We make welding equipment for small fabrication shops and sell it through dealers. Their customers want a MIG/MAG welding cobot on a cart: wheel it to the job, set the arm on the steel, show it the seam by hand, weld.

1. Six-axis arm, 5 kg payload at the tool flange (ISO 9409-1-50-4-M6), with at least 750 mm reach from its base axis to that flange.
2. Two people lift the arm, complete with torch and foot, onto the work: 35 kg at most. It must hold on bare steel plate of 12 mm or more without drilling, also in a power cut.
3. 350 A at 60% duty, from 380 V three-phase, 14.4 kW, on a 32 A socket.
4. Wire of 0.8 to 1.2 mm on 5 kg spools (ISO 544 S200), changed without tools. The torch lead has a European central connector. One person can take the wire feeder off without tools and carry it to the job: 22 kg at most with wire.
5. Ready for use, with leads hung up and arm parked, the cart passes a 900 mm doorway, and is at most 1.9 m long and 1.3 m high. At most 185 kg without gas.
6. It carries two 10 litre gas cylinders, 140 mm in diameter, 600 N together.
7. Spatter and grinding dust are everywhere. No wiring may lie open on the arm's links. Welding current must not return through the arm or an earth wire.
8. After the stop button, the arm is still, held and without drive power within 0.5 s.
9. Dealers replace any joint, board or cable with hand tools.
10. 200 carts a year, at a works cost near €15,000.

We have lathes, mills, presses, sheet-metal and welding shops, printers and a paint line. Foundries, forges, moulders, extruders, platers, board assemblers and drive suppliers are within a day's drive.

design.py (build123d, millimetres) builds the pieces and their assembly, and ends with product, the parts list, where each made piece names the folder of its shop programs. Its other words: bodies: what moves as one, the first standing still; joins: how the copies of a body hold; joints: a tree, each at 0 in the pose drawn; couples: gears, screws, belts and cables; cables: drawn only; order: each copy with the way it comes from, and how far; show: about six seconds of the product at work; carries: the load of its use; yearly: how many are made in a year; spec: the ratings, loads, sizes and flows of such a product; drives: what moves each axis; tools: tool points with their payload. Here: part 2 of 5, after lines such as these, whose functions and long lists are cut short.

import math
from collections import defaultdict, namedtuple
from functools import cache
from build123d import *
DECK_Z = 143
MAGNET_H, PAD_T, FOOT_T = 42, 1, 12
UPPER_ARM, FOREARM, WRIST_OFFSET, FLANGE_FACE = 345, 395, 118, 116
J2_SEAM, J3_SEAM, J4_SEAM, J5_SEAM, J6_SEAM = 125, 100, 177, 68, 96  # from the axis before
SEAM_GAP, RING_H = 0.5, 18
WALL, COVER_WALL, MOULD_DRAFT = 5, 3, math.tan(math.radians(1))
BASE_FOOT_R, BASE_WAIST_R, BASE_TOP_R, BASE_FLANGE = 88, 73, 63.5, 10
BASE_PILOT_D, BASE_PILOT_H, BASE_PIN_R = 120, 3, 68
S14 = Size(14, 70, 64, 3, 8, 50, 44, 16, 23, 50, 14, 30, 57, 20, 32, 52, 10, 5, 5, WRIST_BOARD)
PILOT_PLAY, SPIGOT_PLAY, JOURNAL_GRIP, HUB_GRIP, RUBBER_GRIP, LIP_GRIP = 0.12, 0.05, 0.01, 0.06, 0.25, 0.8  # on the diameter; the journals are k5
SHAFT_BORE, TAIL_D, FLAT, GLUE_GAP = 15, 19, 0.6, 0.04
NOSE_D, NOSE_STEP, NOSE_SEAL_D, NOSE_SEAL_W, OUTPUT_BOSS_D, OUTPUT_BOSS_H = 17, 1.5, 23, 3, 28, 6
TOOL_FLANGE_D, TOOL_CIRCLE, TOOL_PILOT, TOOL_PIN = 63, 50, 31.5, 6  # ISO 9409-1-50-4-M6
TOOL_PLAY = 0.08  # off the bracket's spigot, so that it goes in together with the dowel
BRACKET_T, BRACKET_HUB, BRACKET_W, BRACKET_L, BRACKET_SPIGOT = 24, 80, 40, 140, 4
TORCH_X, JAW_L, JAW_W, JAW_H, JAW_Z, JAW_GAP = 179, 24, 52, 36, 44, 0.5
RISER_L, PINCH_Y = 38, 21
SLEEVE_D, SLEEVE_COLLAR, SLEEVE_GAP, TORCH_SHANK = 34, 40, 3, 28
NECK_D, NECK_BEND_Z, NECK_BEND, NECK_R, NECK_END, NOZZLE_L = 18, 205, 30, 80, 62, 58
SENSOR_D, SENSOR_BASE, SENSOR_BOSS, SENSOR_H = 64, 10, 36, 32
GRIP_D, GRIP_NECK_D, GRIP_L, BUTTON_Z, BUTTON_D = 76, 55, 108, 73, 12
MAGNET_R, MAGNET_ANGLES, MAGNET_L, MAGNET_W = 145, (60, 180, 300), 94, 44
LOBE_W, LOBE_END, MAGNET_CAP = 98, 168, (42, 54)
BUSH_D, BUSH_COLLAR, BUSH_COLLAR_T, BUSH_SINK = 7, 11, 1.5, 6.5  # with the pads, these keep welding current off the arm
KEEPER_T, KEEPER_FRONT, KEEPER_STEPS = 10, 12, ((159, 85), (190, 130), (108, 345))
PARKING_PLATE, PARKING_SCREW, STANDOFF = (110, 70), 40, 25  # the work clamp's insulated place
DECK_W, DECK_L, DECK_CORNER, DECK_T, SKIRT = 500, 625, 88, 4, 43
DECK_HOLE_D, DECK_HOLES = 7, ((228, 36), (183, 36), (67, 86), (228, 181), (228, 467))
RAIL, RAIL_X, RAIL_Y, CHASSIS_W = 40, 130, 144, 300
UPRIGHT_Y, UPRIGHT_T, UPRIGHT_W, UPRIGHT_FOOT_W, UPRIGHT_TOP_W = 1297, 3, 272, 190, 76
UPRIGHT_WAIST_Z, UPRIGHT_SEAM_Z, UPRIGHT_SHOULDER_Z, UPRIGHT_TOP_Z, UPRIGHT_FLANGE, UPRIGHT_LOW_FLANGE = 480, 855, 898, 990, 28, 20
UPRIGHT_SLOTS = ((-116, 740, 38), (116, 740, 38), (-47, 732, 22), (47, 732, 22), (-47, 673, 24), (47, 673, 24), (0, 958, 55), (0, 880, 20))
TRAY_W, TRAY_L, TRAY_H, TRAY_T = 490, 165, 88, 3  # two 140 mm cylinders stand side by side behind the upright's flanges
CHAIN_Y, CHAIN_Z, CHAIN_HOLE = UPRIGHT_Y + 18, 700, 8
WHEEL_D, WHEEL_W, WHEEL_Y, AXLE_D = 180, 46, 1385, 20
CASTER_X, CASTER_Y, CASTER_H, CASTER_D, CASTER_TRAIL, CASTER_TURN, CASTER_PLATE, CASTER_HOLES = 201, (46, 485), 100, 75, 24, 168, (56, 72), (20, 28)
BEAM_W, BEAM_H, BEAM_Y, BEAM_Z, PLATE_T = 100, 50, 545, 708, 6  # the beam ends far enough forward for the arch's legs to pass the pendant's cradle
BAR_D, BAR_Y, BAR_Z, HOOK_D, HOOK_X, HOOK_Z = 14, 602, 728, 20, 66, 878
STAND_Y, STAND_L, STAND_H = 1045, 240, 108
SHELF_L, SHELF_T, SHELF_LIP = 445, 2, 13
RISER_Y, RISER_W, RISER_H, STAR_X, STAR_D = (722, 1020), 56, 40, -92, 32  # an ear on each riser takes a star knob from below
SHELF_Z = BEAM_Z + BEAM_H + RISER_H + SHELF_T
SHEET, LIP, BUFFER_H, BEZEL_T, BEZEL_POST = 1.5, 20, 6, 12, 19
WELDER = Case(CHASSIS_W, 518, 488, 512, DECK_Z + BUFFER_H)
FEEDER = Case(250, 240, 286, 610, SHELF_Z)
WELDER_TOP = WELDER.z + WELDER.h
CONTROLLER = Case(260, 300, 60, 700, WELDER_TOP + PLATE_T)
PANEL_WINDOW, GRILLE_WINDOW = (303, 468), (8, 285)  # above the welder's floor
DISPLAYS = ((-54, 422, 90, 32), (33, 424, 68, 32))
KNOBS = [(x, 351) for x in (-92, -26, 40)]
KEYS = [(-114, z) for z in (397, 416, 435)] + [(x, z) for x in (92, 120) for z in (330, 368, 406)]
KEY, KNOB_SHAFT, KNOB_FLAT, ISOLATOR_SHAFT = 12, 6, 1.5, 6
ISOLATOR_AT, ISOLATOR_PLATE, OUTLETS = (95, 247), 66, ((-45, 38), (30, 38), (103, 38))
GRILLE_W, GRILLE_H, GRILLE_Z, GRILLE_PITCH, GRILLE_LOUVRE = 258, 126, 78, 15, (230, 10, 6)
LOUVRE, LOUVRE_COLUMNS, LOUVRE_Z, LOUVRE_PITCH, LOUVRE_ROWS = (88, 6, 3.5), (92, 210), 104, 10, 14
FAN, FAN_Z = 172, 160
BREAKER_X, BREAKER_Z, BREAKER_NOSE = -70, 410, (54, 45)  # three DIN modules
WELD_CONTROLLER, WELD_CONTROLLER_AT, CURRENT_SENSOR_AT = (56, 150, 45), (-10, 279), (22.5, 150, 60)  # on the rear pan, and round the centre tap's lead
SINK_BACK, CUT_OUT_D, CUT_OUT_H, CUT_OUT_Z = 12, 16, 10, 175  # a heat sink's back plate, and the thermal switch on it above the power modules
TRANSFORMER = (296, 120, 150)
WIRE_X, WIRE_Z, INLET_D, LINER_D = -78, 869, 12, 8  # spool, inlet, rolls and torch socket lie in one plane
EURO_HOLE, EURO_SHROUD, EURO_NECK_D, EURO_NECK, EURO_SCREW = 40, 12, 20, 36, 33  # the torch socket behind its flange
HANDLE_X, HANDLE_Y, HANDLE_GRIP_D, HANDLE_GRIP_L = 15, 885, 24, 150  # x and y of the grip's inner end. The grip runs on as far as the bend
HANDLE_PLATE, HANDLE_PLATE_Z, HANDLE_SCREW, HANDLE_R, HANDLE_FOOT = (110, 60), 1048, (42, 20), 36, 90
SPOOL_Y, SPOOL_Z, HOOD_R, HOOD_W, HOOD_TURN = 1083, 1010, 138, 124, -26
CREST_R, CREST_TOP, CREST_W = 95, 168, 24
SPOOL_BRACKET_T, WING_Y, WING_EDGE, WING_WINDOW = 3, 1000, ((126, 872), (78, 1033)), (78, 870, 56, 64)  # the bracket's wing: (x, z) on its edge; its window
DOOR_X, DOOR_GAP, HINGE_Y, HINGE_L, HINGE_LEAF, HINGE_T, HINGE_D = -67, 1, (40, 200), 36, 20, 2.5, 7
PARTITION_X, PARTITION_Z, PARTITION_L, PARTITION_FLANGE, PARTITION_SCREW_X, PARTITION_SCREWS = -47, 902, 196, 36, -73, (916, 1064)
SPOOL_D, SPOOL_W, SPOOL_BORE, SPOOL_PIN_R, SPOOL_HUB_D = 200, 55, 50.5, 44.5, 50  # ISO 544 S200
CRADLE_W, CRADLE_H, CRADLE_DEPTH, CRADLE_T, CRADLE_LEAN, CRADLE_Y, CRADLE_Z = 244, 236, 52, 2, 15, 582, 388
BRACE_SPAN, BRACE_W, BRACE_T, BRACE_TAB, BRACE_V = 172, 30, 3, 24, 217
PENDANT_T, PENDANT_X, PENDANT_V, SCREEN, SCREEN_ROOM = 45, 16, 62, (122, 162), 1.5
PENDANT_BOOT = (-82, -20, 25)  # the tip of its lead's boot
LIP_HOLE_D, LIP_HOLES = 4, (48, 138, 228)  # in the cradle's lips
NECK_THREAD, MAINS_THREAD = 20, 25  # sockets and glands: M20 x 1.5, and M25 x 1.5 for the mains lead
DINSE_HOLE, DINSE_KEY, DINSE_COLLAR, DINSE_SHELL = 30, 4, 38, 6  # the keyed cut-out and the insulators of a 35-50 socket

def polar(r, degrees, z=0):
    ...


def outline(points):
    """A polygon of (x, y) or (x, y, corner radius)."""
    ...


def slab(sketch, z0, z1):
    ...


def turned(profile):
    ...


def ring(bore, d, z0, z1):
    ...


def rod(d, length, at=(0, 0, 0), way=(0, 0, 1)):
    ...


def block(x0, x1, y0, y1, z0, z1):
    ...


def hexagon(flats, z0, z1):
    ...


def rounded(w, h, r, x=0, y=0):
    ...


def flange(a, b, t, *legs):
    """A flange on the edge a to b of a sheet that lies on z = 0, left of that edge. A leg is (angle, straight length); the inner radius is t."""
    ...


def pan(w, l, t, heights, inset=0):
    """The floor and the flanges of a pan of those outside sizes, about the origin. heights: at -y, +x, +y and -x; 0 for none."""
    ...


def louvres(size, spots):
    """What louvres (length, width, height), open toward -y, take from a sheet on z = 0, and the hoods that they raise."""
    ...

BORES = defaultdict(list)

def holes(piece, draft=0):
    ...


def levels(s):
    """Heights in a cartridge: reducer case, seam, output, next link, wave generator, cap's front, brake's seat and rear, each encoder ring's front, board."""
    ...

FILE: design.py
# ---- Magnetic base
def foot_outline():
    with BuildSketch() as sketch:
        Circle(BASE_FOOT_R)
        for angle in MAGNET_ANGLES:
            with Locations(Rot(0, 0, angle)):
                add(outline([(0, -LOBE_W / 2), (LOBE_END, -LOBE_W / 2, 6), (LOBE_END, LOBE_W / 2, 6), (0, LOBE_W / 2)]))
                add(rounded(2 * (MAGNET_CAP[0] + 3), MAGNET_CAP[1] + 2, 6.5, LOBE_END), mode=Mode.SUBTRACT)
        fillet([v for v in sketch.vertices() if abs(math.hypot(v.X, v.Y) - BASE_FOOT_R) < 0.01 and v.Y ** 2 > 1], 8)
    return sketch.sketch


@cache
def make_foot_plate():
    with BuildPart() as part:
        add(slab(foot_outline(), -FOOT_T, 0))
        add(turned([(0, 0), (BASE_PILOT_D / 2 - 0.05, 0), (BASE_PILOT_D / 2 - 0.05, BASE_PILOT_H, 0.5), (0, BASE_PILOT_H)]))
        add(holes("Foot plate"), mode=Mode.SUBTRACT)
    return part.part


@cache
def make_insulating_pad():
    with BuildPart() as part:
        add(slab(rounded(MAGNET_W, (MAGNET_L - MAGNET_CAP[1]) / 2 - 1, 2), 0, PAD_T))
        add(holes("Insulating pad"), mode=Mode.SUBTRACT)
    return part.part


@cache
def make_insulating_bush():
    low, shank, collar = BUSH_SINK - FOOT_T + 0.5, BUSH_D / 2 - 0.1, BUSH_COLLAR / 2 - 0.25
    with BuildPart() as part:
        add(turned([(2.6, low), (shank, low, 0.3), (shank, 0), (collar, 0), (collar, BUSH_COLLAR_T), (2.6, BUSH_COLLAR_T)]))
    return part.part


@cache
def make_magnet():
    """Pole block between two end plates, with the bore for the turning magnet."""
    w, l = MAGNET_W / 2, MAGNET_L / 2
    with BuildPart() as part:
        add(block(1 - w, w - 1, 8 - l, l - 8, 0, MAGNET_H))
        add([slab(rounded(MAGNET_W, 8, 1.5, 0, side * (l - 4)), 0, MAGNET_H) for side in (-1, 1)])
        add([rod(8, 3, (x, side * l, 8), (0, side, 0)) for x in (-13, 13) for side in (-1, 1)])
        add([rod(5, 2, (w - 2, y, 22), (1, 0, 0)) for y in (-26, 26)], mode=Mode.SUBTRACT)
        add(rod(30.2, MAGNET_H, (0, 0, 12)), mode=Mode.SUBTRACT)
        add(holes("Magnet"), mode=Mode.SUBTRACT)
    return part.part


@cache
def make_magnet_cap():
    with BuildPart() as part:
        add(slab(rounded(*MAGNET_CAP, 6), MAGNET_H, MAGNET_H + PAD_T + FOOT_T + 1))
        add(rod(8.1, 20, (0, 0, MAGNET_H)), mode=Mode.SUBTRACT)
    return part.part


@cache
def make_magnet_handle():
    top = MAGNET_H + 36
    with BuildPart() as part:
        add(rod(14, 48, (0, -24, top), (0, 1, 0)))
        fillet(part.edges().filter_by(GeomType.CIRCLE), 3)
        add([rod(30, MAGNET_H - 12.2, (0, 0, 12.1)), rod(8, 37, (0, 0, MAGNET_H - 1)), rod(13, 2, (0, 0, MAGNET_H + PAD_T + FOOT_T + 1.2))])
    return part.part


# ---- Tool
def tool_flange_profile():
    z, r = levels(S14), TOOL_FLANGE_D / 2
    back, seat, pilot = J6_SEAM + SEAM_GAP - FLANGE_FACE, J6_SEAM - z.seam + z.link_face - FLANGE_FACE, (S14.out_d + PILOT_PLAY) / 2
    return [(TOOL_PILOT / 2, 0, 0.5), (r, 0, 0.8), (r, back, 0.5), (pilot, back, 0.5), (pilot, seat), (OUTPUT_BOSS_D / 2 + 0.5, seat, 0.3), (OUTPUT_BOSS_D / 2 + 0.5, -6), (TOOL_PILOT / 2, -6)]


@cache
def make_tool_flange():
    with BuildPart() as part:
        add(turned(tool_flange_profile()))
        add(holes("Tool flange"), mode=Mode.SUBTRACT)
    return part.part


def bracket_outline():
    with BuildSketch() as sketch:
        Circle(BRACKET_HUB / 2)
        add(outline([(0, -BRACKET_W / 2), (BRACKET_L, -BRACKET_W / 2, 3), (BRACKET_L, BRACKET_W / 2, 3), (0, BRACKET_W / 2)]))
        fillet([v for v in sketch.vertices() if 0 < v.X < BRACKET_HUB / 2 and abs(v.Y) > 1], 8)
    return sketch.sketch


@cache
def make_torch_bracket():
    with BuildPart() as part:
        add(slab(bracket_outline(), 0, BRACKET_T))
        add(turned([(0, 0), ((TOOL_PILOT - TOOL_PLAY) / 2, 0), ((TOOL_PILOT - TOOL_PLAY) / 2, -BRACKET_SPIGOT, 0.5), (0, -BRACKET_SPIGOT)]))
        add(holes("Torch bracket"), mode=Mode.SUBTRACT)
    return part.part


def riser_outline():
    return rounded(RISER_L, JAW_W, 3, -JAW_L - RISER_L / 2)


def jaw_outline(side, length):
    """One half of the split clamp, on that side of the torch's axis."""
    with BuildSketch() as sketch:
        add(outline([(side * JAW_GAP, -side * JAW_W / 2), (side * length, -side * JAW_W / 2, 3), (side * length, side * JAW_W / 2, 3), (side * JAW_GAP, side * JAW_W / 2)]))
        Circle(SLEEVE_D / 2, mode=Mode.SUBTRACT)
    return sketch.sketch


@cache
def make_clamp_body():
    with BuildPart() as part:
        add(slab(jaw_outline(-1, JAW_L + RISER_L), 0, JAW_H))
        add(slab(riser_outline(), BRACKET_T - JAW_Z, 0))
        add(holes("Clamp body"), mode=Mode.SUBTRACT)
    return part.part


@cache
def make_clamp_cap():
    with BuildPart() as part:
        add(slab(jaw_outline(1, JAW_L), 0, JAW_H))
        add(holes("Clamp cap"), mode=Mode.SUBTRACT)
    return part.part


def sleeve_profile():
    bore = TORCH_SHANK / 2 + GLUE_GAP
    return [(bore, JAW_H, 0.5), (SLEEVE_D / 2, JAW_H, 0.5), (SLEEVE_D / 2, 0), (SLEEVE_COLLAR / 2, 0), (SLEEVE_COLLAR / 2, -10, 0.8), (bore, -10, 0.5)]


@cache
def make_insulating_sleeve():
    """One of two half shells, which are laid round the torch's shank from the sides. The gap between them lets the clamp close them on it."""
    with BuildPart() as part:
        add(turned(sleeve_profile()))
        add(block(-SLEEVE_COLLAR, SLEEVE_GAP / 2, -SLEEVE_COLLAR, SLEEVE_COLLAR, -JAW_H, 2 * JAW_H), mode=Mode.SUBTRACT)
    return part.part


@cache
def make_force_sensor():
    with BuildPart() as part:
        add(turned([(0, 0), (SENSOR_D / 2, 0), (SENSOR_D / 2, SENSOR_BASE, 0.5), (SENSOR_BOSS / 2, SENSOR_BASE), (SENSOR_BOSS / 2, SENSOR_H, 1), (0, SENSOR_H)]))
        add(holes("Force sensor"), mode=Mode.SUBTRACT)
    return part.part


@cache
def make_drag_grip():
    r, neck, hub = GRIP_D / 2, GRIP_NECK_D / 2, SENSOR_BOSS / 2 + 0.15
    with BuildPart() as part:
        with BuildSketch(Plane.XZ):
            add(outline([(0, 1), (r, 1), (r - 1, 50, 16), (neck + 0.5, 66, 14), (neck - 0.5, GRIP_L, 7), (0, GRIP_L)]))
        revolve(axis=Axis.Z)
        add(Plane.XZ.location * slab(outline([(0, 1), (r + 9, 1), (r + 9, 42, 12), (neck - 4, 58), (0, 58)]), -19, 19))
        add(turned([(0, 0), (r - 3.5, 0), (r - 3.5, 18), (hub, 18, 0.8), (hub, SENSOR_H), (hub - 3, SENSOR_H), (hub - 3, SENSOR_H + 3), (r - 5, SENSOR_H + 3), (r - 5, 48),
                    (neck - 3, 63), (neck - 4, GRIP_L - 4, 3), (0, GRIP_L - 4)]), mode=Mode.SUBTRACT)
        add(rod(BUTTON_D + 8, 10, (neck - 12.5, 0, BUTTON_Z), (1, 0, 0)))
        add(holes("Drag grip"), mode=Mode.SUBTRACT)
    return part.part


@cache
def make_button():
    with BuildPart() as part:
        add(turned([(0, -17), (BUTTON_D / 2, -17), (BUTTON_D / 2, 0), (7.5, 0), (7.5, 2, 0.6), (4.5, 2), (4.5, 0), (0, 0)]))
    return part.part


@cache
def make_torch_body():
    """From the top of the clamp down: shank, rubber body and cone."""
    with BuildPart() as part:
        add(turned([(0, -22), (TORCH_SHANK / 2, -22, 1), (TORCH_SHANK / 2, JAW_H), (24, JAW_H, 1.5), (24, JAW_H + 30), (13, JAW_H + 42), (12, JAW_H + 50), (0, JAW_H + 50)]))
    return part.part


def neck_end():
    """Where the swan neck ends, with z along the nozzle."""
    return Pos(-NECK_R, 0, NECK_BEND_Z - JAW_Z) * Rot(0, -NECK_BEND, 0) * Pos(NECK_R, 0, NECK_END)


@cache
def make_torch_neck():
    bend, end = NECK_BEND_Z - JAW_Z, neck_end()
    with BuildPart() as part:
        with BuildLine():
            Line((0, 0, JAW_H + 66), (0, 0, bend))
            TangentArc((0, 0, bend), (end * Pos(0, 0, -NECK_END)).position, tangent=(0, 0, 1))
            Line((end * Pos(0, 0, -NECK_END)).position, end.position)
        with BuildSketch(Plane.XY.offset(JAW_H + 66)):
            Circle(NECK_D / 2)
            Circle(2.5, mode=Mode.SUBTRACT)
        sweep()
    return part.part


@cache
def make_gas_diffuser():
    """With the head of the screw that clamps it on the neck."""
    with BuildPart() as part:
        add([ring(1.5, 20, 0, 14), rod(5, 3, (0, -9, 7), (0, -1, 0))])
    return part.part


@cache
def make_nozzle():
    with BuildPart() as part:
        add(turned([(3, 14), (9, 14), (9, NOZZLE_L + 2), (7.5, NOZZLE_L + 14), (6.5, NOZZLE_L + 14), (7.5, NOZZLE_L), (7.5, 30), (3, 30)]))
    return part.part


# ---- Cart
@cache
def make_deck():
    """Upside down: its top lies on z = 0 and its skirts rise."""
    x, m = DECK_W / 2 - 2 * DECK_T, 2 * DECK_T
    corners = [(-x, m), (x, m), (x, DECK_L - DECK_CORNER - 3), (x - DECK_CORNER, DECK_L - 3), (x - DECK_CORNER, DECK_L), (DECK_CORNER - x, DECK_L), (DECK_CORNER - x, DECK_L - 3), (-x, DECK_L - DECK_CORNER - 3)]
    with BuildPart() as part:
        add(slab(outline(corners), 0, DECK_T))
        for a, b in ((0, 1), (1, 2), (2, 3), (6, 7), (7, 0)):
            add(flange(corners[a], corners[b], DECK_T, (90, SKIRT - m)))
        with Locations([(side * dx, y) for side in (-1, 1) for dx, y in DECK_HOLES]):
            Hole(DECK_HOLE_D / 2, DECK_T)
        add(holes("Deck"), mode=Mode.SUBTRACT)
    return part.part


@cache
def make_keeper_plate():
    starts = [KEEPER_FRONT] + [y for _, y in KEEPER_STEPS]
    half = [corner for (x, end), start in zip(KEEPER_STEPS, starts) for corner in ((x, start, 1.5), (x, end, 1.5))]
    with BuildPart() as part:
        add(slab(outline(half + [(-x, *rest) for x, *rest in half[::-1]]), 0, KEEPER_T))
        with Locations([(side * dx, y, KEEPER_T) for side in (-1, 1) for dx, y in DECK_HOLES if dx < KEEPER_STEPS[-1][0]]):
            Hole(KEEPER_T / 2 + 1)
    return part.part


@cache
def make_floor_plate():
    with BuildPart() as part:
        add(block(-CHASSIS_W / 2, CHASSIS_W / 2, 0, UPRIGHT_Y + UPRIGHT_T - DECK_L, 0, DECK_T))
        add(holes("Floor plate"), mode=Mode.SUBTRACT)
    return part.part


@cache
def make_plate(name, w, l, t):
    """Handle plate, parking plate, and the controller's feet."""
    with BuildPart() as part:
        add(slab(rounded(w, l, 4), 0, t))
        if BORES[name]:
            add(holes(name), mode=Mode.SUBTRACT)
    return part.part


TUBE_WALL, TUBE_CORNER = 2, 4
RAIL_L = UPRIGHT_Y + UPRIGHT_T - RAIL_Y
BEAM_L = UPRIGHT_Y - BEAM_Y


@cache
def make_box_tube(name, w, h, length):
    with BuildPart() as part:
        with BuildSketch():
            RectangleRounded(w, h, TUBE_CORNER)
            RectangleRounded(w - 2 * TUBE_WALL, h - 2 * TUBE_WALL, TUBE_CORNER - TUBE_WALL, mode=Mode.SUBTRACT)
        extrude(amount=length)
        if BORES[name]:
            add(holes(name), mode=Mode.SUBTRACT)
    return part.part


@cache
def make_tube_plug():
    """Its ribs, 0.5 over size, fold as it goes in; drawn folded"""
    with BuildPart() as part:
        add([slab(rounded(RAIL, RAIL, TUBE_CORNER), 0, 2), slab(rounded(RAIL - 2 * TUBE_WALL + HUB_GRIP, RAIL - 2 * TUBE_WALL + HUB_GRIP, TUBE_CORNER - TUBE_WALL + 0.1), -10, 0)])
    return part.part


@cache
def make_caster_seat():
    with BuildPart() as part:
        add(pan(CASTER_PLATE[0] + 24, CASTER_PLATE[1] + 2, DECK_T, (0, DECK_Z - DECK_T - CASTER_H, 0, DECK_Z - DECK_T - CASTER_H)))
        add(holes("Caster seat"), mode=Mode.SUBTRACT)
    return part.part


@cache
def make_rear_tray():
    with BuildPart() as part:
        add(pan(TRAY_W, TRAY_L, TRAY_T, [TRAY_H] * 4))
        with Locations((-TRAY_W / 3, 0), (TRAY_W / 3, 0)):
            Hole(5, TRAY_T)  # drains
    return part.part


def upright_slots():
    with BuildSketch() as sketch:
        for x, z, length in UPRIGHT_SLOTS:
            with Locations((x, z - DECK_Z)):
                SlotOverall(length, 9, rotation=90)
    return sketch.sketch


@cache
def make_upright():
    """y is the height above the deck; the flanges point to the rear, and the upper ones take the cylinders' chain."""
    t = UPRIGHT_T
    wide, foot = UPRIGHT_W / 2 - 2 * t, UPRIGHT_FOOT_W / 2 - 2 * t
    waist, shoulder, low = UPRIGHT_WAIST_Z - DECK_Z, UPRIGHT_SHOULDER_Z - DECK_Z, TRAY_H - 35
    half = [(foot, 0), (foot, waist - 15, 5), (wide, waist), (wide, shoulder)]
    with BuildPart() as part:
        add(slab(outline(half + [(-x, *rest) for x, *rest in half[::-1]]), 0, t))
        for x, y0, y1, deep in ((wide, waist, HOOK_Z - HOOK_D / 2 - DECK_Z, UPRIGHT_FLANGE), (foot, low, waist - 45, UPRIGHT_LOW_FLANGE)):
            add([flange((x, y0), (x, y1), t, (90, deep - 2 * t)), flange((-x, y1), (-x, y0), t, (90, deep - 2 * t))])
        extrude(upright_slots(), amount=t, mode=Mode.SUBTRACT)
        add(rod(CHAIN_HOLE, 2 * UPRIGHT_W, (-UPRIGHT_W, CHAIN_Z - DECK_Z, CHAIN_Y - UPRIGHT_Y), (1, 0, 0)), mode=Mode.SUBTRACT)
    return part.part


@cache
def make_upright_head():
    """Lapped on the upright's front."""
    wide = UPRIGHT_W / 2 - 2 * UPRIGHT_T
    half = [(wide, UPRIGHT_SEAM_Z - DECK_Z), (wide, UPRIGHT_SHOULDER_Z - DECK_Z), (UPRIGHT_TOP_W / 2, UPRIGHT_TOP_Z - DECK_Z, 12)]
    with BuildPart() as part:
        add(slab(outline(half + [(-x, *rest) for x, *rest in half[::-1]]), 0, UPRIGHT_T))
        extrude(upright_slots(), amount=UPRIGHT_T, mode=Mode.SUBTRACT)
    return part.part


@cache
def make_beam_cap():
    with BuildPart() as part:
        add(slab(rounded(BEAM_W, BEAM_H, TUBE_CORNER), 0, PLATE_T))
        add(holes("Beam cap"), mode=Mode.SUBTRACT)
    return part.part


ARCH_T, ARCH_FOOT, ARCH_SPAN = 5, 30, (82, 124)
ARCH_EDGE, ARCH_LEG_X, ARCH_LEG_W = 30, 170, 26  # the arch's lower edge above the welder; its legs, beside the welder


@cache
def make_arch():
    """Carries the beam's front end on its two legs; its feet on the welder take the push on the handlebars. y is the height above the welder, the feet point to the rear."""
    t, (inner, outer), wing = ARCH_T, ARCH_SPAN, ARCH_LEG_X + ARCH_LEG_W / 2
    neck, top = BEAM_Z - WELDER_TOP, BEAM_Z + BEAM_H - WELDER_TOP
    half = [(inner, 2 * t), (outer, 2 * t), (outer, ARCH_EDGE, 4), (wing, ARCH_EDGE, 3), (wing, ARCH_EDGE + 34, 6), (BEAM_W / 2 + 5, neck + 19, 8), (BEAM_W / 2 + 5, top, 3)]
    with BuildPart() as part:
        add(slab(outline(half + [(-x, *rest) for x, *rest in half[::-1]] + [(12 - inner, ARCH_EDGE, 12), (inner - 12, ARCH_EDGE, 12)]), 0, t))
        add([flange((x0, 2 * t), (x1, 2 * t), t, (-90, ARCH_FOOT - 2 * t)) for x0, x1 in ((inner, outer), (-outer, -inner))])
        add(holes("Arch"), mode=Mode.SUBTRACT)
    return part.part


@cache
def make_arch_leg():
    """Lapped on the arch's front; y is the height above the deck, the foot points to the rear."""
    t, x, high = PLATE_T, ARCH_LEG_W / 2, WELDER_TOP - DECK_Z + ARCH_EDGE + 25
    with BuildPart() as part:
        add(slab(outline([(-x, 2 * t), (x, 2 * t), (x, high, 3), (-x, high, 3)]), 0, t))
        add(flange((-x, 2 * t), (x, 2 * t), t, (-90, ARCH_FOOT - 2 * t)))
        add(holes("Arch leg"), mode=Mode.SUBTRACT)
    return part.part


# A bent rod: its straights, and between them the bends (angle toward +z, radius). It starts along +x.
HANDLEBAR = (52, (60, 20), 25, (-60, 20), 101)  # the two meet and are welded in the middle of the beam
HOOK = (198, (66, 40), 108)  # welded along the upright's back and on the end of its flange
HANDLE = (HANDLE_GRIP_L - 5, (180, HANDLE_R), HANDLE_FOOT)  # its foot is welded along the handle plate


def rod_course(course):
    """The centre line of a bent rod, and the place where it ends."""
    at, edges = Location(), []
    for step in course:
        if isinstance(step, tuple):
            side = math.copysign(step[1], step[0])
            arc = [at * Pos(0, 0, side) * Rot(0, -step[0] * k / 2, 0) * Pos(0, 0, -side) for k in range(3)]
            edges.append(Edge.make_three_point_arc(*(a.position for a in arc)))
            at = arc[2]
        else:
            edges.append(Edge.make_line(at.position, (at * Pos(step, 0, 0)).position))
            at = at * Pos(step, 0, 0)
    return Wire(edges), at


@cache
def make_bent_rod(d, course):
    with BuildPart() as part:
        with BuildSketch(Plane.YZ):
            Circle(d / 2)
        sweep(path=rod_course(course)[0])
    return part.part


@cache
def make_hand_grip():
    with BuildPart() as part:
        add(turned([(BAR_D / 2 - 0.25, 0), (15, 0, 1), (15, 5), (13, 7), (13, 102), (15, 104), (15, 110, 2), (4, 110), (4, 107), (0, 107), (0, 100), (BAR_D / 2 - 0.25, 100)]))
    return part.part


@cache
def make_handle_grip():
    r, bore, end = HANDLE_GRIP_D / 2, BAR_D / 2 - 0.25, HANDLE_GRIP_L
    with BuildPart() as part:
        add(turned([(bore, 0), (r, 0, 1), (r, end, 2), (0, end), (0, end - 10), (bore, end - 10)]))
        add([ring(HANDLE_GRIP_D - 2, HANDLE_GRIP_D + 2, z, z + 3) for z in (6, 14)], mode=Mode.SUBTRACT)
    return part.part


AXLE_L = TRAY_W + 2 * (WHEEL_W + 2)


@cache
def make_axle():
    with BuildPart() as part:
        add(rod(AXLE_D, AXLE_L, (0, 0, -AXLE_L / 2)))
        add(holes("Axle"), mode=Mode.SUBTRACT)
    return part.part


@cache
def make_tyre(bore, d, w):
    with BuildPart() as part:
        add(ring(bore, d, -w / 2, w / 2))
        fillet(part.edges().filter_by(GeomType.CIRCLE).group_by(SortBy.RADIUS)[-1], min(w * 0.36, (d - bore) * 0.45))
    return part.part


@cache
def make_wheel_rim():
    w, d = WHEEL_W / 2, WHEEL_D - 36
    with BuildPart() as part:
        add([ring(d - 10, d, 3 - w, w - 3), ring(40, d - 10, -2, 2), ring(AXLE_D + 0.2, 40, -w, w)])
        add([Rot(0, 0, 45 * k) * block(18, d / 2 - 3, -2.5, 2.5, 6 - w, w - 6) for k in range(8)])
    return part.part


@cache
def make_caster_plate():
    with BuildPart() as part:
        add(slab(rounded(*CASTER_PLATE, 7), -2.5, 0))
        add(turned([(0, -2.5), (23, -2.5), (23, -9, 2), (6, -9), (6, -15.1), (10, -15.1), (10, -17), (0, -17)]))
        add(holes("Caster plate"), mode=Mode.SUBTRACT)
    return part.part


@cache
def make_caster_fork():
    axle = CASTER_D / 2 - CASTER_H
    cheek = outline([(-19, -15), (22, -15), (CASTER_TRAIL + 12, axle - 10, 9), (CASTER_TRAIL - 8, axle - 10, 9)])
    with BuildPart() as part:
        add(turned([(6.1, -9.1), (25, -9.1, 1.5), (25, -15), (6.1, -15)]))
        add([Plane.XZ.location * slab(cheek, y, y + 2.5) for y in (-16, 13.5)])
        add([rod(8, 32, (CASTER_TRAIL, -16, axle), (0, 1, 0)), *(Pos(CASTER_TRAIL, y, axle) * Rot(-90, 0, 0) * hexagon(13, 0, 5) for y in (-21, 16))])
        add(Plane.XZ.location * slab(outline([(20, -13), (56, -15), (76, -24), (75, -27), (55, -18), (20, -16)]), -13, 13))
    return part.part


@cache
def make_stand():
    """Upside down, as the deck."""
    with BuildPart() as part:
        add(pan(CHASSIS_W - 10, STAND_L, TRAY_T, (0, STAND_H, 0, STAND_H)))
        add([Plane.YZ.location * slab(rounded(78, 62, 24, y, STAND_H - 42), -CHASSIS_W, CHASSIS_W) for y in (-58, 58)], mode=Mode.SUBTRACT)
        add(holes("Stand"), mode=Mode.SUBTRACT)
    return part.part


@cache
def make_shelf_riser():
    """Upside down, as the deck: a channel that stands on the beam, with an ear for the star knob."""
    x, y, end = BEAM_W / 2 - TUBE_CORNER, RISER_W / 2 - 2 * DECK_T, 14 - STAR_X
    with BuildPart() as part:
        add(pan(2 * x, RISER_W, DECK_T, (RISER_H, 0, RISER_H, 0)))
        add(slab(outline([(x, -y), (end, -y, 10), (end, y, 10), (x, y)]), 0, DECK_T))
        add(holes("Shelf riser"), mode=Mode.SUBTRACT)
    return part.part


@cache
def make_shelf():
    """The feeder's base: case and spool bracket are welded to it."""
    with BuildPart() as part:
        add(pan(FEEDER.w + 6, SHELF_L, SHELF_T, (SHELF_LIP, SHELF_LIP, 0, SHELF_LIP)))
        add(holes("Shelf"), mode=Mode.SUBTRACT)
    return part.part


@cache
def make_cradle():
    """The pendant slides in from above, behind the outer lip, and leans back on two rubber rests."""
    t = CRADLE_T
    x, legs = CRADLE_W / 2 - 2 * t, ((90, CRADLE_DEPTH - 4 * t), (90, 16))
    with BuildPart() as part:
        add(block(-x, x, 2 * t, CRADLE_H, 0, t))
        add([flange((x, 40), (x, CRADLE_H), t, *legs), flange((-x, CRADLE_H), (-x, 40), t, *legs), flange((-x, 2 * t), (x, 2 * t), t, (90, 14))])
        add([rod(LIP_HOLE_D, t, (side * (x - 8), v, CRADLE_DEPTH - t)) for side in (-1, 1) for v in LIP_HOLES], mode=Mode.SUBTRACT)
        add(holes("Pendant cradle"), mode=Mode.SUBTRACT)
    return part.part


@cache
def make_cradle_brace():
    """Stands at 45 degrees between the cradle's back and the welder's side, and takes a blow on the stop button."""
    x, y = BRACE_SPAN / math.sqrt(2) - 2 * BRACE_T * math.tan(math.radians(22.5)), BRACE_W / 2
    with BuildPart() as part:
        add(block(-x, x, -y, y, 0, BRACE_T))
        add([flange((side * x, -side * y), (side * x, side * y), BRACE_T, (45, BRACE_TAB)) for side in (-1, 1)])
        add(holes("Cradle brace"), mode=Mode.SUBTRACT)
    return part.part


@cache
def make_lead_holder():
    """The wing on the welder's left, over which the work lead is hung."""
    t = CRADLE_T
    with BuildPart() as part:
        add(slab(outline([(-2 * t, 0), (-2 * t, CRADLE_H), (-150, CRADLE_H, 15), (-150, 0, 15)]), 0, t))
        add(flange((-2 * t, 0), (-2 * t, CRADLE_H), t, (90, CRADLE_DEPTH - 2 * t)))
        add(holes("Lead holder"), mode=Mode.SUBTRACT)
    return part.part

# ---- Cases. The welder and the feeder each have a floor, two end pans, a cover over the top and right side, and a left panel; the feeder's panel is a door. The controller has a tray and a cover.
@cache
def make_end_pan(name, case):
    """Its outer face lies on z = 0; x runs against the cart's on the front pan."""
    mid = case.h / 2
    with BuildPart() as part:
        add(pan(case.w - 2 * SHEET, case.h - 2 * SHEET, SHEET, [LIP] * 4))
        if name == "Welder front":
            windows = [(x, z, w + 1, h + 1) for x, z, w, h in DISPLAYS] + [(x, z, KEY + 1, KEY + 1) for x, z in KEYS]
            windows.append((0, GRILLE_Z + GRILLE_H / 2, GRILLE_LOUVRE[0], GRILLE_H - 8))
            add([slab(rounded(w, h, 1, -x, z - mid), 0, SHEET) for x, z, w, h in windows], mode=Mode.SUBTRACT)
        if name == "Welder rear":
            add([slab(rounded(2 * round(math.sqrt(80 ** 2 - (abs(z) + 4) ** 2)), 8, 3, 0, FAN_Z + z - mid), 0, SHEET) for z in range(-72, 73, 12)], mode=Mode.SUBTRACT)
            add(slab(rounded(*(side + 1 for side in BREAKER_NOSE), 0.5, BREAKER_X, BREAKER_Z - mid), 0, SHEET), mode=Mode.SUBTRACT)
        add(holes(name), mode=Mode.SUBTRACT)
    return part.part


@cache
def make_case_floor(name, case):
    with BuildPart() as part:
        add(pan(case.w - 2 * SHEET, case.l, SHEET, (0, LIP, 0, LIP), inset=LIP + 2))
        add(holes(name), mode=Mode.SUBTRACT)
    return part.part


def side_louvres(side):
    """In the right (1) or left (-1) panel, seen from outside, from its lower front corner."""
    return [(side * x, LOUVRE_Z + LOUVRE_PITCH * k) for x in LOUVRE_COLUMNS for k in range(LOUVRE_ROWS)]


@cache
def make_case_cover(name, case, vented=False):
    """The right side lies on z = 0 with its outer face up; the top folds down from it."""
    top, across = case.h - 2 * SHEET, case.w / 2 - DOOR_X - DOOR_GAP / 2 if case is FEEDER else case.w
    with BuildPart() as part:
        add(block(0, case.l, 0, top, 0, SHEET))
        add(flange((case.l, top), (0, top), SHEET, (-90, across - 2 * SHEET)))
        if vented:
            openings, hoods = louvres(LOUVRE, side_louvres(1))
            add(openings, mode=Mode.SUBTRACT)
            add(hoods)
        add(holes(name), mode=Mode.SUBTRACT)
    return part.part


@cache
def make_case_panel(name, case, vented=False):
    with BuildPart() as part:
        add(block(-case.l, 0, 0, case.h - SHEET - 0.5, 0, SHEET))
        if vented:
            openings, hoods = louvres(LOUVRE, side_louvres(-1))
            add(openings, mode=Mode.SUBTRACT)
            add(hoods)
        add(holes(name), mode=Mode.SUBTRACT)
    return part.part


@cache
def make_feeder_door():
    """The left side lies on z = 0 with its outer face up; its top folds down from it, as far as the hinges."""
    top = FEEDER.h - 2 * SHEET
    with BuildPart() as part:
        add(block(-FEEDER.l, 0, DOOR_GAP, top, 0, SHEET))
        add(flange((0, top), (-FEEDER.l, top), SHEET, (-90, FEEDER.w / 2 + DOOR_X - DOOR_GAP / 2 - 2 * SHEET)))
        add(holes("Feeder panel"), mode=Mode.SUBTRACT)
    return part.part


@cache
def make_feeder_partition():
    """Parts the wire's room from the leads and the valve. x runs to the rear and y up; the front flange points to the left, the top flange to the right."""
    length, high, top = PARTITION_L, FEEDER.z + FEEDER.h - SHEET - PARTITION_Z, 2 * SHEET
    with BuildPart() as part:
        add(slab(outline([(top, 0), (length, 0), (length, high - top), (LIP + 2, high - top), (LIP + 2, high - 6), (top, high - 6)]), 0, SHEET))
        add([flange((top, high - 6), (top, 0), SHEET, (-90, PARTITION_FLANGE - top)), flange((length, high - top), (LIP + 2, high - top), SHEET, (90, LIP - top))])
        add(holes("Feeder partition"), mode=Mode.SUBTRACT)
    return part.part


@cache
def make_hinge_leaf(name, side):
    """A leaf of the torque hinge, on z = 0; its pin runs along y. The fixed leaf (side 1) has the pin and the outer knuckles."""
    axis, end, knuckle = HINGE_D / 2 + 0.2, HINGE_L / 2, HINGE_L / 4
    spans = [(-end, -knuckle - 0.1), (knuckle + 0.1, end)] if side > 0 else [(-knuckle, knuckle)]
    with BuildPart() as part:
        add(slab(rounded(HINGE_LEAF - axis, HINGE_L, 1, side * (HINGE_LEAF + axis) / 2), 0, HINGE_T))
        add([solid for y0, y1 in spans for solid in (rod(HINGE_D, y1 - y0, (0, y0, axis), (0, 1, 0)), block(*sorted((side, side * 5)), y0, y1, 0, HINGE_T))])
        add(rod(4 if side > 0 else 4.04, HINGE_L, (0, -end, axis), (0, 1, 0)), mode=Mode.ADD if side > 0 else Mode.SUBTRACT)
        add(holes(name), mode=Mode.SUBTRACT)
    return part.part


@cache
def make_door_knob():
    with BuildPart() as part:
        add(turned([(0, 0), (6, 0), (6, 9), (11, 13), (11, 18, 2), (0, 18)]))
        add(holes("Door knob"), mode=Mode.SUBTRACT)
    return part.part


CATCH_D, CATCH_Z, CATCH_REACH, CATCH_SCREWS = 10, 11, 10, ((0, -14), (0, 14))


@cache
def make_door_catch():
    """It stands on the feeder's floor; its magnet reaches toward -x through the floor's flange, and ends flush with it."""
    with BuildPart() as part:
        add([slab(rounded(12, 40, 3), 0, 3), slab(rounded(12, 16, 2), 0, 18), rod(CATCH_D - 1, CATCH_REACH, (0, 0, CATCH_Z), (-1, 0, 0))])
        add(holes("Door catch"), mode=Mode.SUBTRACT)
    return part.part


def grille_louvres():
    return [(0, GRILLE_PITCH * (k - 3.5)) for k in range(8)]


@cache
def make_grille(vented=True):
    with BuildPart() as part:
        add(block(-GRILLE_W / 2, GRILLE_W / 2, -GRILLE_H / 2 - 3, GRILLE_H / 2 + 3, 0, SHEET))
        if vented:
            openings, hoods = louvres(GRILLE_LOUVRE, grille_louvres())
            add(openings, mode=Mode.SUBTRACT)
            add(hoods)
        add(holes("Welder grille"), mode=Mode.SUBTRACT)
    return part.part


BEZEL_EDGE = 5


def bezel_outlines():
    """The rim, then the two windows."""
    return [rounded(WELDER.w, WELDER.h, 8, 0, WELDER.h / 2)] + [rounded(WELDER.w - 2 * BEZEL_POST, z1 - z0, 6, 0, (z0 + z1) / 2) for z0, z1 in (PANEL_WINDOW, GRILLE_WINDOW)]


@cache
def make_bezel():
    rim, *windows = bezel_outlines()
    with BuildPart() as part:
        add(slab(rim, 0, BEZEL_T))
        chamfer(part.faces().sort_by(Axis.Z)[-1].edges(), BEZEL_EDGE)
        add([slab(window, 0, BEZEL_T) for window in windows], mode=Mode.SUBTRACT)
        add(holes("Welder bezel"), mode=Mode.SUBTRACT)
    return part.part


@cache
def make_controller_tray():
    c = CONTROLLER
    with BuildPart() as part:
        add(pan(c.w, c.l - 2 * SHEET, SHEET, (LIP, c.h - SHEET, LIP, c.h - SHEET)))
        add([Plane.YZ.location * slab(rounded(5, 26, 2, y, c.h / 2), -c.w, 0) for y in range(-84, 85, 12)], mode=Mode.SUBTRACT)  # air inlet of the servo supply
        add([Plane.YZ.location * slab(rounded(5, 26, 2, y, c.h / 2), 0, c.w) for y in range(-84, 25, 12)], mode=Mode.SUBTRACT)  # air outlet past the braking resistor
        add(holes("Controller tray"), mode=Mode.SUBTRACT)
    return part.part


ROCKER_X, ROCKER_DROP, ROCKER = 88, 17, (30, 22)


@cache
def make_controller_cover():
    """Upside down, as the deck."""
    c = CONTROLLER
    with BuildPart() as part:
        add(pan(c.w, c.l, SHEET, (c.h, 0, c.h, 0)))
        add(block(-ROCKER_X - ROCKER[0] / 2, -ROCKER_X + ROCKER[0] / 2, -c.l, 0, ROCKER_DROP, ROCKER_DROP + ROCKER[1]), mode=Mode.SUBTRACT)
        add([Plane.XZ.location * slab(rounded(5, 26, 2, x, 27), -c.l, 0) for x in range(-96, 97, 12)], mode=Mode.SUBTRACT)  # air outlet
        add(holes("Controller cover"), mode=Mode.SUBTRACT)
    return part.part


@cache
def make_spool_bracket():
    """The web carries the spindle; x runs to the rear from the wing's front, y is the height above the shelf. The bundle passes the wing's window."""
    t, axis, high = SPOOL_BRACKET_T, SPOOL_Y - WING_Y, SPOOL_Z - SHELF_Z
    web_x, foot = WIRE_X + HOOD_W / 2, FEEDER.y - 6 + SHELF_L - WING_Y
    (out, knee), (inward, top) = ((x - web_x, z - SHELF_Z) for x, z in WING_EDGE)
    on_wing = lambda sketch: Plane.ZY.location * slab(sketch, -2 * t, 1)
    with BuildPart() as part:
        add(slab(outline([(2 * t, 0), (foot, 0), (axis + 30, high - 20, 20), (axis + 30, high + 33, 12), (axis - 20, high + 33), (2 * t + 10, top), (2 * t, top)]), 0, t))
        add(flange((2 * t, top), (2 * t, 0), t, (90, out - 2 * t)))
        add(on_wing(outline([(out, knee), (out + 1, knee), (out + 1, top), (inward, top)])), mode=Mode.SUBTRACT)
        add(on_wing(rounded(*WING_WINDOW[2:], 6, WING_WINDOW[0] - web_x, WING_WINDOW[1] - SHELF_Z)), mode=Mode.SUBTRACT)
        add(holes("Spool bracket"), mode=Mode.SUBTRACT)
    return part.part


HOOD_SCREW_R, HOOD_BOSS, HOOD_SHUT_OFF = 22, 10, 3  # its open edges lean 3 degrees, as the mould's halves shut on each other there


def hood_solids():
    """Half a hood about the spool's axis, z, and symmetric about y: its outside, its hollow, and the sector that it fills."""
    r, w, t = HOOD_R, HOOD_W / 2, COVER_WALL
    shells = []
    for e in (0, t):
        side = [(r + 6.5 - e, 0), (r + 6 - e, 13 - 0.6 * e, 1.5 * t - e), (r - e, 16 - 0.6 * e, t / 2 + e), (r - 1 - e, w - 4 - e, 8 - e)]
        steps = [(r - x - 0.4 * e, w - z - e) for x, z in ((22, 4), (24, 2), (42, 2), (44, 0))]
        crest = [(0, 0), (CREST_R - e, 0), (CREST_R - 0.5 - e, CREST_W / 2 - e, 5 - e), (0, CREST_W / 2 - e)]
        drum, bulge = (Solid.revolve(Plane.XZ.location * outline(profile).face(), 360, Axis.Z) for profile in ([(0, 0), *side, *steps, (0, w - e)], crest))
        shells.append(drum.fuse(Pos(0, CREST_TOP - CREST_R) * bulge).solid())
    half = [(30, -25), (150, 58), (150, CREST_TOP + 6)]
    sector = Solid.extrude_taper(outline(half + [(-x, y) for x, y in half[::-1]]).face(), (0, 0, w + 1), HOOD_SHUT_OFF)
    return shells[0].intersect(sector).solid(), shells[1].cut(Pos(0, HOOD_SCREW_R, w - HOOD_BOSS) * Solid.make_cone(4, 4.3, HOOD_BOSS)), sector


@cache
def make_spool_hood():
    outside, hollow, _ = hood_solids()
    with BuildPart() as part:
        add(outside)
        add(hollow, mode=Mode.SUBTRACT)
        add(holes("Spool hood", MOULD_DRAFT), mode=Mode.SUBTRACT)
    return part.part


# ---- Bought units of the welder, the feeder and the controller. They stand on z = 0, on a foot 3 thick.
def unit_foot(w, l):
    return block(-w / 2, w / 2, -l / 2, l / 2, 0, 3)


@cache
def make_heat_sink_unit(name, length, height, capacitors):
    """A finned sink in the fan's stream, with power modules and a thermal switch on its back and, on the inverter, the board and its capacitors."""
    with BuildPart() as part:
        add([unit_foot(110, length), block(-SINK_BACK, 0, -length / 2, length / 2, 3, height)])
        add([block(0, 38, -length / 2, length / 2, z, z + 3) for z in range(20, height, 14)])
        add([block(-38, -SINK_BACK, y - 45, y + 45, z, z + 45) for y in (-length / 4, length / 4) for z in (40, 110)])
        add(rod(CUT_OUT_D, CUT_OUT_H, (-SINK_BACK, 0, CUT_OUT_Z), LEFT))
        if capacitors:
            add(block(-44, 44, -length / 2, length / 2, height, height + 2))
            add([rod(40, 80, (x, y, height + 2)) for x in (-22, 22) for y in (-60, 0, 60)])
        add(holes(name), mode=Mode.SUBTRACT)
    return part.part


@cache
def make_wound_unit(name, w, l, h):
    """An E core with its coil."""
    with BuildPart() as part:
        add([unit_foot(w + 30, l), block(-w / 2, w / 2, -l / 4, l / 4, 3, h)])
        add(slab(rounded(w * 0.62, l, 16), h * 0.22, h * 0.8))
        add(holes(name), mode=Mode.SUBTRACT)
    return part.part


@cache
def make_boxed_unit(name, w, l, h):
    with BuildPart() as part:
        add([unit_foot(w, l + 24), slab(rounded(w, l, 3), 3, h)])
        add(holes(name), mode=Mode.SUBTRACT)
    return part.part


@cache
def make_control_transformer():
    """Each end of its case is a cover, with a seam, a screw and vents."""
    w, l, h = TRANSFORMER
    with BuildPart() as part:
        add(make_boxed_unit("Control transformer", *TRANSFORMER))
        for side in (-1, 1):
            end = Plane.YZ.offset(side * w / 2).location
            seam = slab(rounded(l - 8, h - 12, 2, 0, h / 2 + 2), -1, 1).cut(slab(rounded(l - 10, h - 14, 1, 0, h / 2 + 2), -1, 1))
            add([end * seam, *(end * slab(rounded(26, 2.5, 1, 33, z), -2, 2) for z in (32, 38, 44))], mode=Mode.SUBTRACT)
            add(end * rod(6, 4, (-39, 58, -2)))
    return part.part


@cache
def make_current_sensor():
    high = CURRENT_SENSOR_AT[2]
    with BuildPart() as part:
        add([unit_foot(14, 84), block(-7, 7, -20, 20, 3, high), rod(56, 20, (-10, 0, high), (1, 0, 0))])
        add([rod(22, 20, (-10, 0, high), (1, 0, 0)), *holes("Current sensor")], mode=Mode.SUBTRACT)
    return part.part


@cache
def make_standoff():
    """An insulator with a threaded insert in each end; the two don't meet."""
    with BuildPart() as part:
        add([rod(STANDOFF - 4, STANDOFF), hexagon(STANDOFF, 6, STANDOFF - 6)])
        add(holes("Standoff insulator"), mode=Mode.SUBTRACT)
    return part.part


@cache
def make_fan():
    with BuildPart() as part:
        add(slab(rounded(FAN, FAN, 10), 0, 50))
        add(rod(FAN - 10, 50), mode=Mode.SUBTRACT)
        add([rod(64, 44), block(-FAN / 2, FAN / 2, -4, 4, 0, 4), block(-4, 4, -FAN / 2, FAN / 2, 0, 4)])
        add([Rot(0, 0, 72 * k) * Pos(0, 0, 26) * Rot(35, 0, 0) * block(24, 74, -20, 20, -1, 1) for k in range(5)])
        add(holes("Fan"), mode=Mode.SUBTRACT)
    return part.part


def flatted_shaft(shrink, z0, z1):
    """The 6 x 4.5 shaft of an encoder, less a grip on its diameter."""
    return rod(KNOB_SHAFT - shrink, z1 - z0, (0, 0, z0)).cut(block((KNOB_SHAFT - shrink) / 2 - KNOB_FLAT, KNOB_SHAFT, -KNOB_SHAFT, KNOB_SHAFT, z0, z1))


PANEL_POSTS = [(x, z) for x in (-122, 122) for z in (312, 458)]


@cache
def make_panel_board():
    """The welder's control board behind the front pan (z = 0), with its posts and the shafts of its knobs."""
    with BuildPart() as part:
        add(block(-128, 128, 306, 464, -14, -12))
        add([rod(8, 12 - SHEET, (x, z, -12)) for x, z in PANEL_POSTS])
        add([solid for x, z in KNOBS for solid in (rod(16, 9, (x, z, -12)), Pos(x, z) * flatted_shaft(0, -3, 13))])
        add(holes("Panel board"), mode=Mode.SUBTRACT)
    return part.part


@cache
def make_block(w, l, z0, z1, r=1):
    """Displays, keys and screens."""
    with BuildPart() as part:
        add(slab(rounded(w, l, r), z0, z1))
    return part.part


@cache
def make_knob():
    with BuildPart() as part:
        add(turned([(0, 1), (15, 1), (15, 4), (12.5, 6), (11.5, 19), (0, 19)]))
        add(flatted_shaft(HUB_GRIP, 0, 13), mode=Mode.SUBTRACT)
    return part.part


@cache
def make_isolator():
    with BuildPart() as part:
        add([slab(rounded(ISOLATOR_PLATE - 4, ISOLATOR_PLATE - 4, 5), -12 - SHEET, -SHEET), rod(52, 50, (0, 0, -62 - SHEET)), slab(rounded(ISOLATOR_SHAFT, ISOLATOR_SHAFT, 0.5), -SHEET, 25)])
        add(holes("Isolator"), mode=Mode.SUBTRACT)
    return part.part


@cache
def make_isolator_plate():
    with BuildPart() as part:
        add([slab(rounded(ISOLATOR_PLATE, ISOLATOR_PLATE, 5), 0, 5), rod(62, 6, (0, 0, 5))])
        add([rod(9, 11), *holes("Isolator plate")], mode=Mode.SUBTRACT)
    return part.part


@cache
def make_isolator_handle():
    with BuildPart() as part:
        add(turned([(0, 11), (28, 11), (27, 20, 2), (0, 20)]))
        add(slab(rounded(12, 54, 5), 20, 34))
        add(slab(rounded(ISOLATOR_SHAFT - HUB_GRIP, ISOLATOR_SHAFT - HUB_GRIP, 0.4), 11, 26), mode=Mode.SUBTRACT)
    return part.part


@cache
def make_circuit_breaker():
    """In its bracket behind the rear pan, whose outer face is z = 0; nose and toggle look out."""
    x, y = (side / 2 for side in BREAKER_NOSE)
    with BuildPart() as part:
        add([block(-40, 40, -25, 25, -12, -SHEET), block(-x, x, -40, 40, -60, -12), block(-x, x, -y, y, -SHEET, 3), block(3 - x, x - 3, -4, 4, 3, 12)])
        add(holes("Circuit breaker"), mode=Mode.SUBTRACT)
    return part.part


@cache
def make_mains_plug():
    """IEC 60309, 32 A: cable nut, grip and the shroud round the pins."""
    with BuildPart() as part:
        add([rod(36, 30), hexagon(64, 30, 110), ring(51, 57, 110, 155)])
        add([rod(6, 40, polar(15, a, 110)) for a in range(0, 360, 90)])
    return part.part


@cache
def make_work_clamp():
    with BuildPart() as part:
        add([slab(rounded(50, 64, 6), 0, 40), rod(12, 10, (0, 0, 40)), slab(rounded(14, 46, 6), 50, 62)])
    return part.part


@cache
def make_wire_grommet():
    """On the outer face of its sheet."""
    r, bore = INLET_D / 2, LINER_D / 2
    with BuildPart() as part:
        add(turned([(bore, 2), (r + 2, 2, 0.5), (r + 2, 0), (r + RUBBER_GRIP / 2, 0), (r + RUBBER_GRIP / 2, -SHEET), (r + 0.6, -SHEET), (r - 0.4, -4), (bore, -4)]))
    return part.part


DINSE_NECK, DINSE_SPIGOT = SHEET + DINSE_SHELL + 7, SHEET + 2.5


@cache
def make_welding_socket():
    """The brass socket with its plug or cap; the sheet's outer face is z = 0."""
    with BuildPart() as part:
        add(turned([(0, -DINSE_NECK), (NECK_THREAD / 2, -DINSE_NECK), (NECK_THREAD / 2, 8), (17, 8), (17, 22, 1), (14, 22), (13, 34, 1), (0, 34)]))
    return part.part


@cache
def make_socket_insulator():
    """The socket's front shell. Its spigot lines the hole, and its key takes the plug's quarter turn."""
    with BuildPart() as part:
        add(turned([(NECK_THREAD / 2, 8), (DINSE_COLLAR / 2, 8, 1.5), (DINSE_COLLAR / 2, 0), (DINSE_HOLE / 2 - 0.2, 0), (DINSE_HOLE / 2 - 0.2, -DINSE_SPIGOT), (NECK_THREAD / 2, -DINSE_SPIGOT)]))
        add(rod(DINSE_KEY - 0.4, SHEET - 0.1, (0, DINSE_HOLE / 2, 0), (0, 0, -1)))
    return part.part


@cache
def make_socket_shell():
    """The rear shell, on the sheet's inner face; it laps over the spigot, and the nut bears on it."""
    lap = DINSE_SPIGOT - SHEET + 0.5
    with BuildPart() as part:
        add(turned([(DINSE_HOLE / 2, 0), (DINSE_COLLAR / 2, 0), (DINSE_COLLAR / 2, DINSE_SHELL, 1), (NECK_THREAD / 2 + 0.2, DINSE_SHELL), (NECK_THREAD / 2 + 0.2, lap), (DINSE_HOLE / 2, lap)]))
    return part.part


@cache
def make_panel_nut(d=NECK_THREAD, flats=26, high=5):
    with BuildPart() as part:
        add(hexagon(flats, 0, high))
        add(rod(d, high), mode=Mode.SUBTRACT)
    return part.part


LUG_T = 2.5


@cache
def make_earth_lug(d):
    """Ring terminal for one wire, between a toothed washer and a plain one."""
    with BuildPart() as part:
        add([ring(d + 0.3, 2 * d + 1, 0, LUG_T), block(d, 4 * d, -1.5, 1.5, 0.8, 1.7), rod(d, 2 * d, (2 * d, 0, LUG_T), (1, 0, 0))])
    return part.part


@cache
def make_rocker():
    """It snaps into its window by a sprung barb at each end."""
    w, h = ROCKER
    arm = outline([(w / 2 - 1.1, 0), (w / 2 - 0.1, 0), (w / 2 - 0.1, -SHEET - 0.1), (w / 2 + 0.5, -SHEET - 0.1), (w / 2 - 0.1, -6), (w / 2 - 0.1, -20), (w / 2 - 1.1, -20)])
    with BuildPart() as part:
        add([Rot(0, 0, a) * Plane.XZ.location * slab(arm, -4, 4) for a in (0, 180)])
        add([block(2.5 - w / 2, w / 2 - 2.5, 0.1 - h / 2, h / 2 - 0.1, -20, 0), slab(rounded(w + 3, h + 4, 2), 0, 2), slab(rounded(w - 5, h - 3, 2), 2, 5)])
    return part.part


ROLL_D, ROLL_Y = 30, (-28, 28)


@cache
def make_wire_drive():
    """Four-roll drive plate with its gear motor, pressure arms and two adjusters. The wire runs along y at x = 0."""
    wire = WIRE_Z - FEEDER.z - SHEET
    with BuildPart() as part:
        add([block(-20, 60, -85, 85, 0, 3), block(8, 20, -80, 80, 3, wire + 42)])
        add([block(20, 55, -45, 45, 20, wire + 20), rod(62, 110, (55, 0, wire - 12), (1, 0, 0))])
        add([block(-8, 8, y - 8, y + 8, wire - 12, wire + 12) for y in (-72, 72)] + [block(-8, 8, -62, 62, wire + 34, wire + 42)])
        add([solid for y in (-72, 72) for solid in (rod(6, 40, (0, y, wire + 12)), rod(20, 42, (0, y, wire + 46)))])
        add([rod(8, 15, (-6, y, wire + side * (ROLL_D / 2 + 0.5)), (1, 0, 0)) for y in ROLL_Y for side in (-1, 1)])
        add([rod(3, 180, (0, -90, wire), (0, 1, 0)), block(-20, -4, -30, 30, 0, 3), *holes("Wire drive")], mode=Mode.SUBTRACT)
    return part.part


@cache
def make_torch_socket():
    """European central connector: the live brass body, with the torch lead's nut."""
    r = EURO_NECK_D / 2
    with BuildPart() as part:
        add(turned([(1.5, -EURO_NECK), (r, -EURO_NECK, 1), (r, 5), (16, 5), (16, 22), (21, 22), (21, 44, 2), (1.5, 44)]))
    return part.part


@cache
def make_torch_flange():
    """The connector's insulating flange and guard. Its spigot centres it in the sheet and shrouds the brass behind: 20 mm of creepage."""
    r, spigot = EURO_NECK_D / 2, EURO_HOLE / 2 - 0.2
    with BuildPart() as part:
        add(slab(outline([(-52, 0, 10), (0, -40, 26), (52, 0, 10), (0, 40, 26)]), 0, 5))
        add([turned([(r, -EURO_SHROUD), (spigot, -EURO_SHROUD, 1), (spigot, 0), (r, 0)]), turned([(16, 5), (25, 5), (25, 22, 2), (16, 22)])])
        add([rod(EURO_NECK_D, 5), *holes("Torch flange")], mode=Mode.SUBTRACT)
    return part.part


HAND_SCREW_L = 12


@cache
def make_star_knob():
    """DIN 6336, M6."""
    r = STAR_D / 2
    with BuildPart() as part:
        add(turned([(0, -HAND_SCREW_L), (3, -HAND_SCREW_L, 0.6), (3, 0), (7, 0), (7, 10), (r, 10, 1), (r, 20, 2), (0, 20)]))
        with PolarLocations(r + 2, 7):
            Cylinder(5, 60, mode=Mode.SUBTRACT)
    return part.part


@cache
def make_thumb_screw():
    with BuildPart() as part:
        add(turned([(0, -8), (2, -8), (2, 0), (6, 0), (6, 14), (8, 14), (8, 24, 1), (0, 24)]))
    return part.part


@cache
def make_wing_screw():
    """DIN 316, M6."""
    wing = outline([(0, 2), (5, 2), (15.5, 11, 3), (11, 16.5, 3), (0, 7)])
    with BuildPart() as part:
        add(turned([(0, -HAND_SCREW_L), (3, -HAND_SCREW_L, 0.6), (3, 0), (6, 0), (5, 8), (0, 8)]))
        add([Rot(0, 0, a) * Plane.XZ.location * slab(wing, -1.2, 1.2) for a in (0, 180)])
    return part.part


@cache
def make_spool_spindle():
    w = HOOD_W / 2 - COVER_WALL
    with BuildPart() as part:
        add([rod(20, 2 * w, (0, 0, -w)), *(rod(34, 8, (0, 0, z)) for z in (-w, w - 8))])
        add(holes("Spool spindle"), mode=Mode.SUBTRACT)
    return part.part


@cache
def make_spool_hub():
    """The spool sits against its shoulder and is turned by its pin; the other end is threaded for the nut."""
    end = HOOD_W / 2 - COVER_WALL - 8.5
    with BuildPart() as part:
        add([ring(20.1, SPOOL_HUB_D, -end, end), ring(SPOOL_HUB_D, 110, SPOOL_W / 2, SPOOL_W / 2 + 5), rod(9, 12, (SPOOL_PIN_R, 0, SPOOL_W / 2 - 12))])
    return part.part


@cache
def make_spool():
    w, r = SPOOL_W / 2, SPOOL_D / 2
    with BuildPart() as part:
        add(turned([(SPOOL_BORE / 2, -w), (r, -w), (r, 4 - w), (r - 18, 4 - w), (r - 18, w - 4), (r, w - 4), (r, w), (SPOOL_BORE / 2, w)]))
        add(rod(10, 15, (SPOOL_PIN_R, 0, w - 15)), mode=Mode.SUBTRACT)
    return part.part


# ---- Pendant; z = 0 is its back, y = 0 its lowest edge
def pendant_outline(inset, top):
    w = 101 - inset
    return outline([(14 - w, inset, 12), (-20, 10 + inset, 120), (w - 10, inset - 4, 12), (w, 110, 300), (w - 3, top, 14), (15, top - 2, 160), (12 - w, min(top, 215) - 6, 14), (-w, 90, 300)])


@cache
def make_pendant_body():
    with BuildPart() as part:
        add(slab(pendant_outline(0, 254), 0, PENDANT_T))
        fillet(part.faces().sort_by(Axis.Z)[-1].edges(), 4)
        add(Solid.make_cone(5, 6.5, 32, Plane(PENDANT_BOOT, z_dir=(0, 1, 0))))
    return part.part


@cache
def make_pendant_keypad():
    with BuildPart() as part:
        add(slab(pendant_outline(6, 207), PENDANT_T, PENDANT_T + 1))
        add(slab(rounded(*(side + 2 * SCREEN_ROOM for side in SCREEN), 1, -2, 106), PENDANT_T, PENDANT_T + 1), mode=Mode.SUBTRACT)
    return part.part


@cache
def make_pendant_rest():
    with BuildPart() as part:
        add(turned([(0, -10), (2.5, -10), (2.5, 0), (10, 0), (10, 30, 2), (0, 30)]))
    return part.part


@cache
def make_stop_button():
    with BuildPart() as part:
        add(turned([(0, 2), (9, 2), (9, 10), (15, 10), (15, 18, 3), (0, 20)]))
    return part.part


@cache
def make_key_switch():
    with BuildPart() as part:
        add([rod(18, 6), slab(rounded(5, 16, 2), 6, 16)])
    return part.part


# ---- Standard fasteners; the shank points to -z
HEADS = {"ISO4762": {2.5: (4.5, 2.5), 3: (5.5, 3), 4: (7, 4), 5: (8.5, 5), 6: (10, 6), 8: (13, 8)}, "ISO7380": {4: (7.6, 2.2), 5: (9.5, 2.75), 6: (10.5, 3.3), 8: (14, 4.4)},
         "TAPPING": {4.2: (8, 3.5)}, "ISO7045": {3: (5.6, 2.4)}}
KEY_SIZES = {2.5: 2, 3: 2.5, 4: 3, 4.2: 3, 5: 4, 6: 5, 8: 6}


def screw_sizes(name):
    standard, size = name.split()
    d, length = (float(v) for v in size.lstrip("M").split("x"))
    return standard, d, length


@cache
def make_screw(name):
    standard, d, length = screw_sizes(name)
    shank, key = [(0, -length), (d / 2, -length, d / 10)], KEY_SIZES[d]
    if standard == "ISO10642":
        top, key, head = 0, key * 0.8, [(d / 2, -0.62 * d), (1.12 * d, 0)]
    elif standard == "ISO4026":
        top, key, head = 0, d / 2, [(d / 2, 0)]
    else:
        across, top = HEADS[standard][d]
        rim = [(across / 2, top, d / 12)] if standard == "ISO4762" else [(across / 2, top * 0.2), (across * 0.42, top * 0.65), (across * 0.27, top)]
        key, head = key if standard == "ISO4762" else key * 0.8, [(d / 2, 0), (across / 2, 0), *rim]
    with BuildPart() as part:
        add(turned(shank + head + [(0, top)]))
        add(hexagon(key, top - 0.4 * d, top), mode=Mode.SUBTRACT)
    return part.part


@cache
def make_pin(d, length):
    with BuildPart() as part:
        add(turned([(0, 0), (d / 2, 0, 0.3), (d / 2, length, 0.3), (0, length)]))
    return part.part


LOCK_NUTS = {5: (8, 4.7, 6.2), 6: (10, 5.2, 7)}  # ISO 7040: flats, height of the hexagon and of the whole


@cache
def make_lock_nut(d):
    flats, thread, high = LOCK_NUTS[d]
    with BuildPart() as part:
        add([hexagon(flats, 0, thread), rod(flats - 0.6, high)])
        add(rod(d, high), mode=Mode.SUBTRACT)
    return part.part


CLINCH = {4: (5.4, 7.9, 2), 5: (6.4, 8.7, 2), 6: (8.7, 11, 4)}  # shank, body, height


@cache
def make_clinch_nut(d):
    shank, across, high = CLINCH[d]
    with BuildPart() as part:
        add(turned([(d / 2, -0.9), (shank / 2, -0.9), (shank / 2, 0), (across / 2, 0), (across / 2, high), (d / 2, high)]))
    return part.part
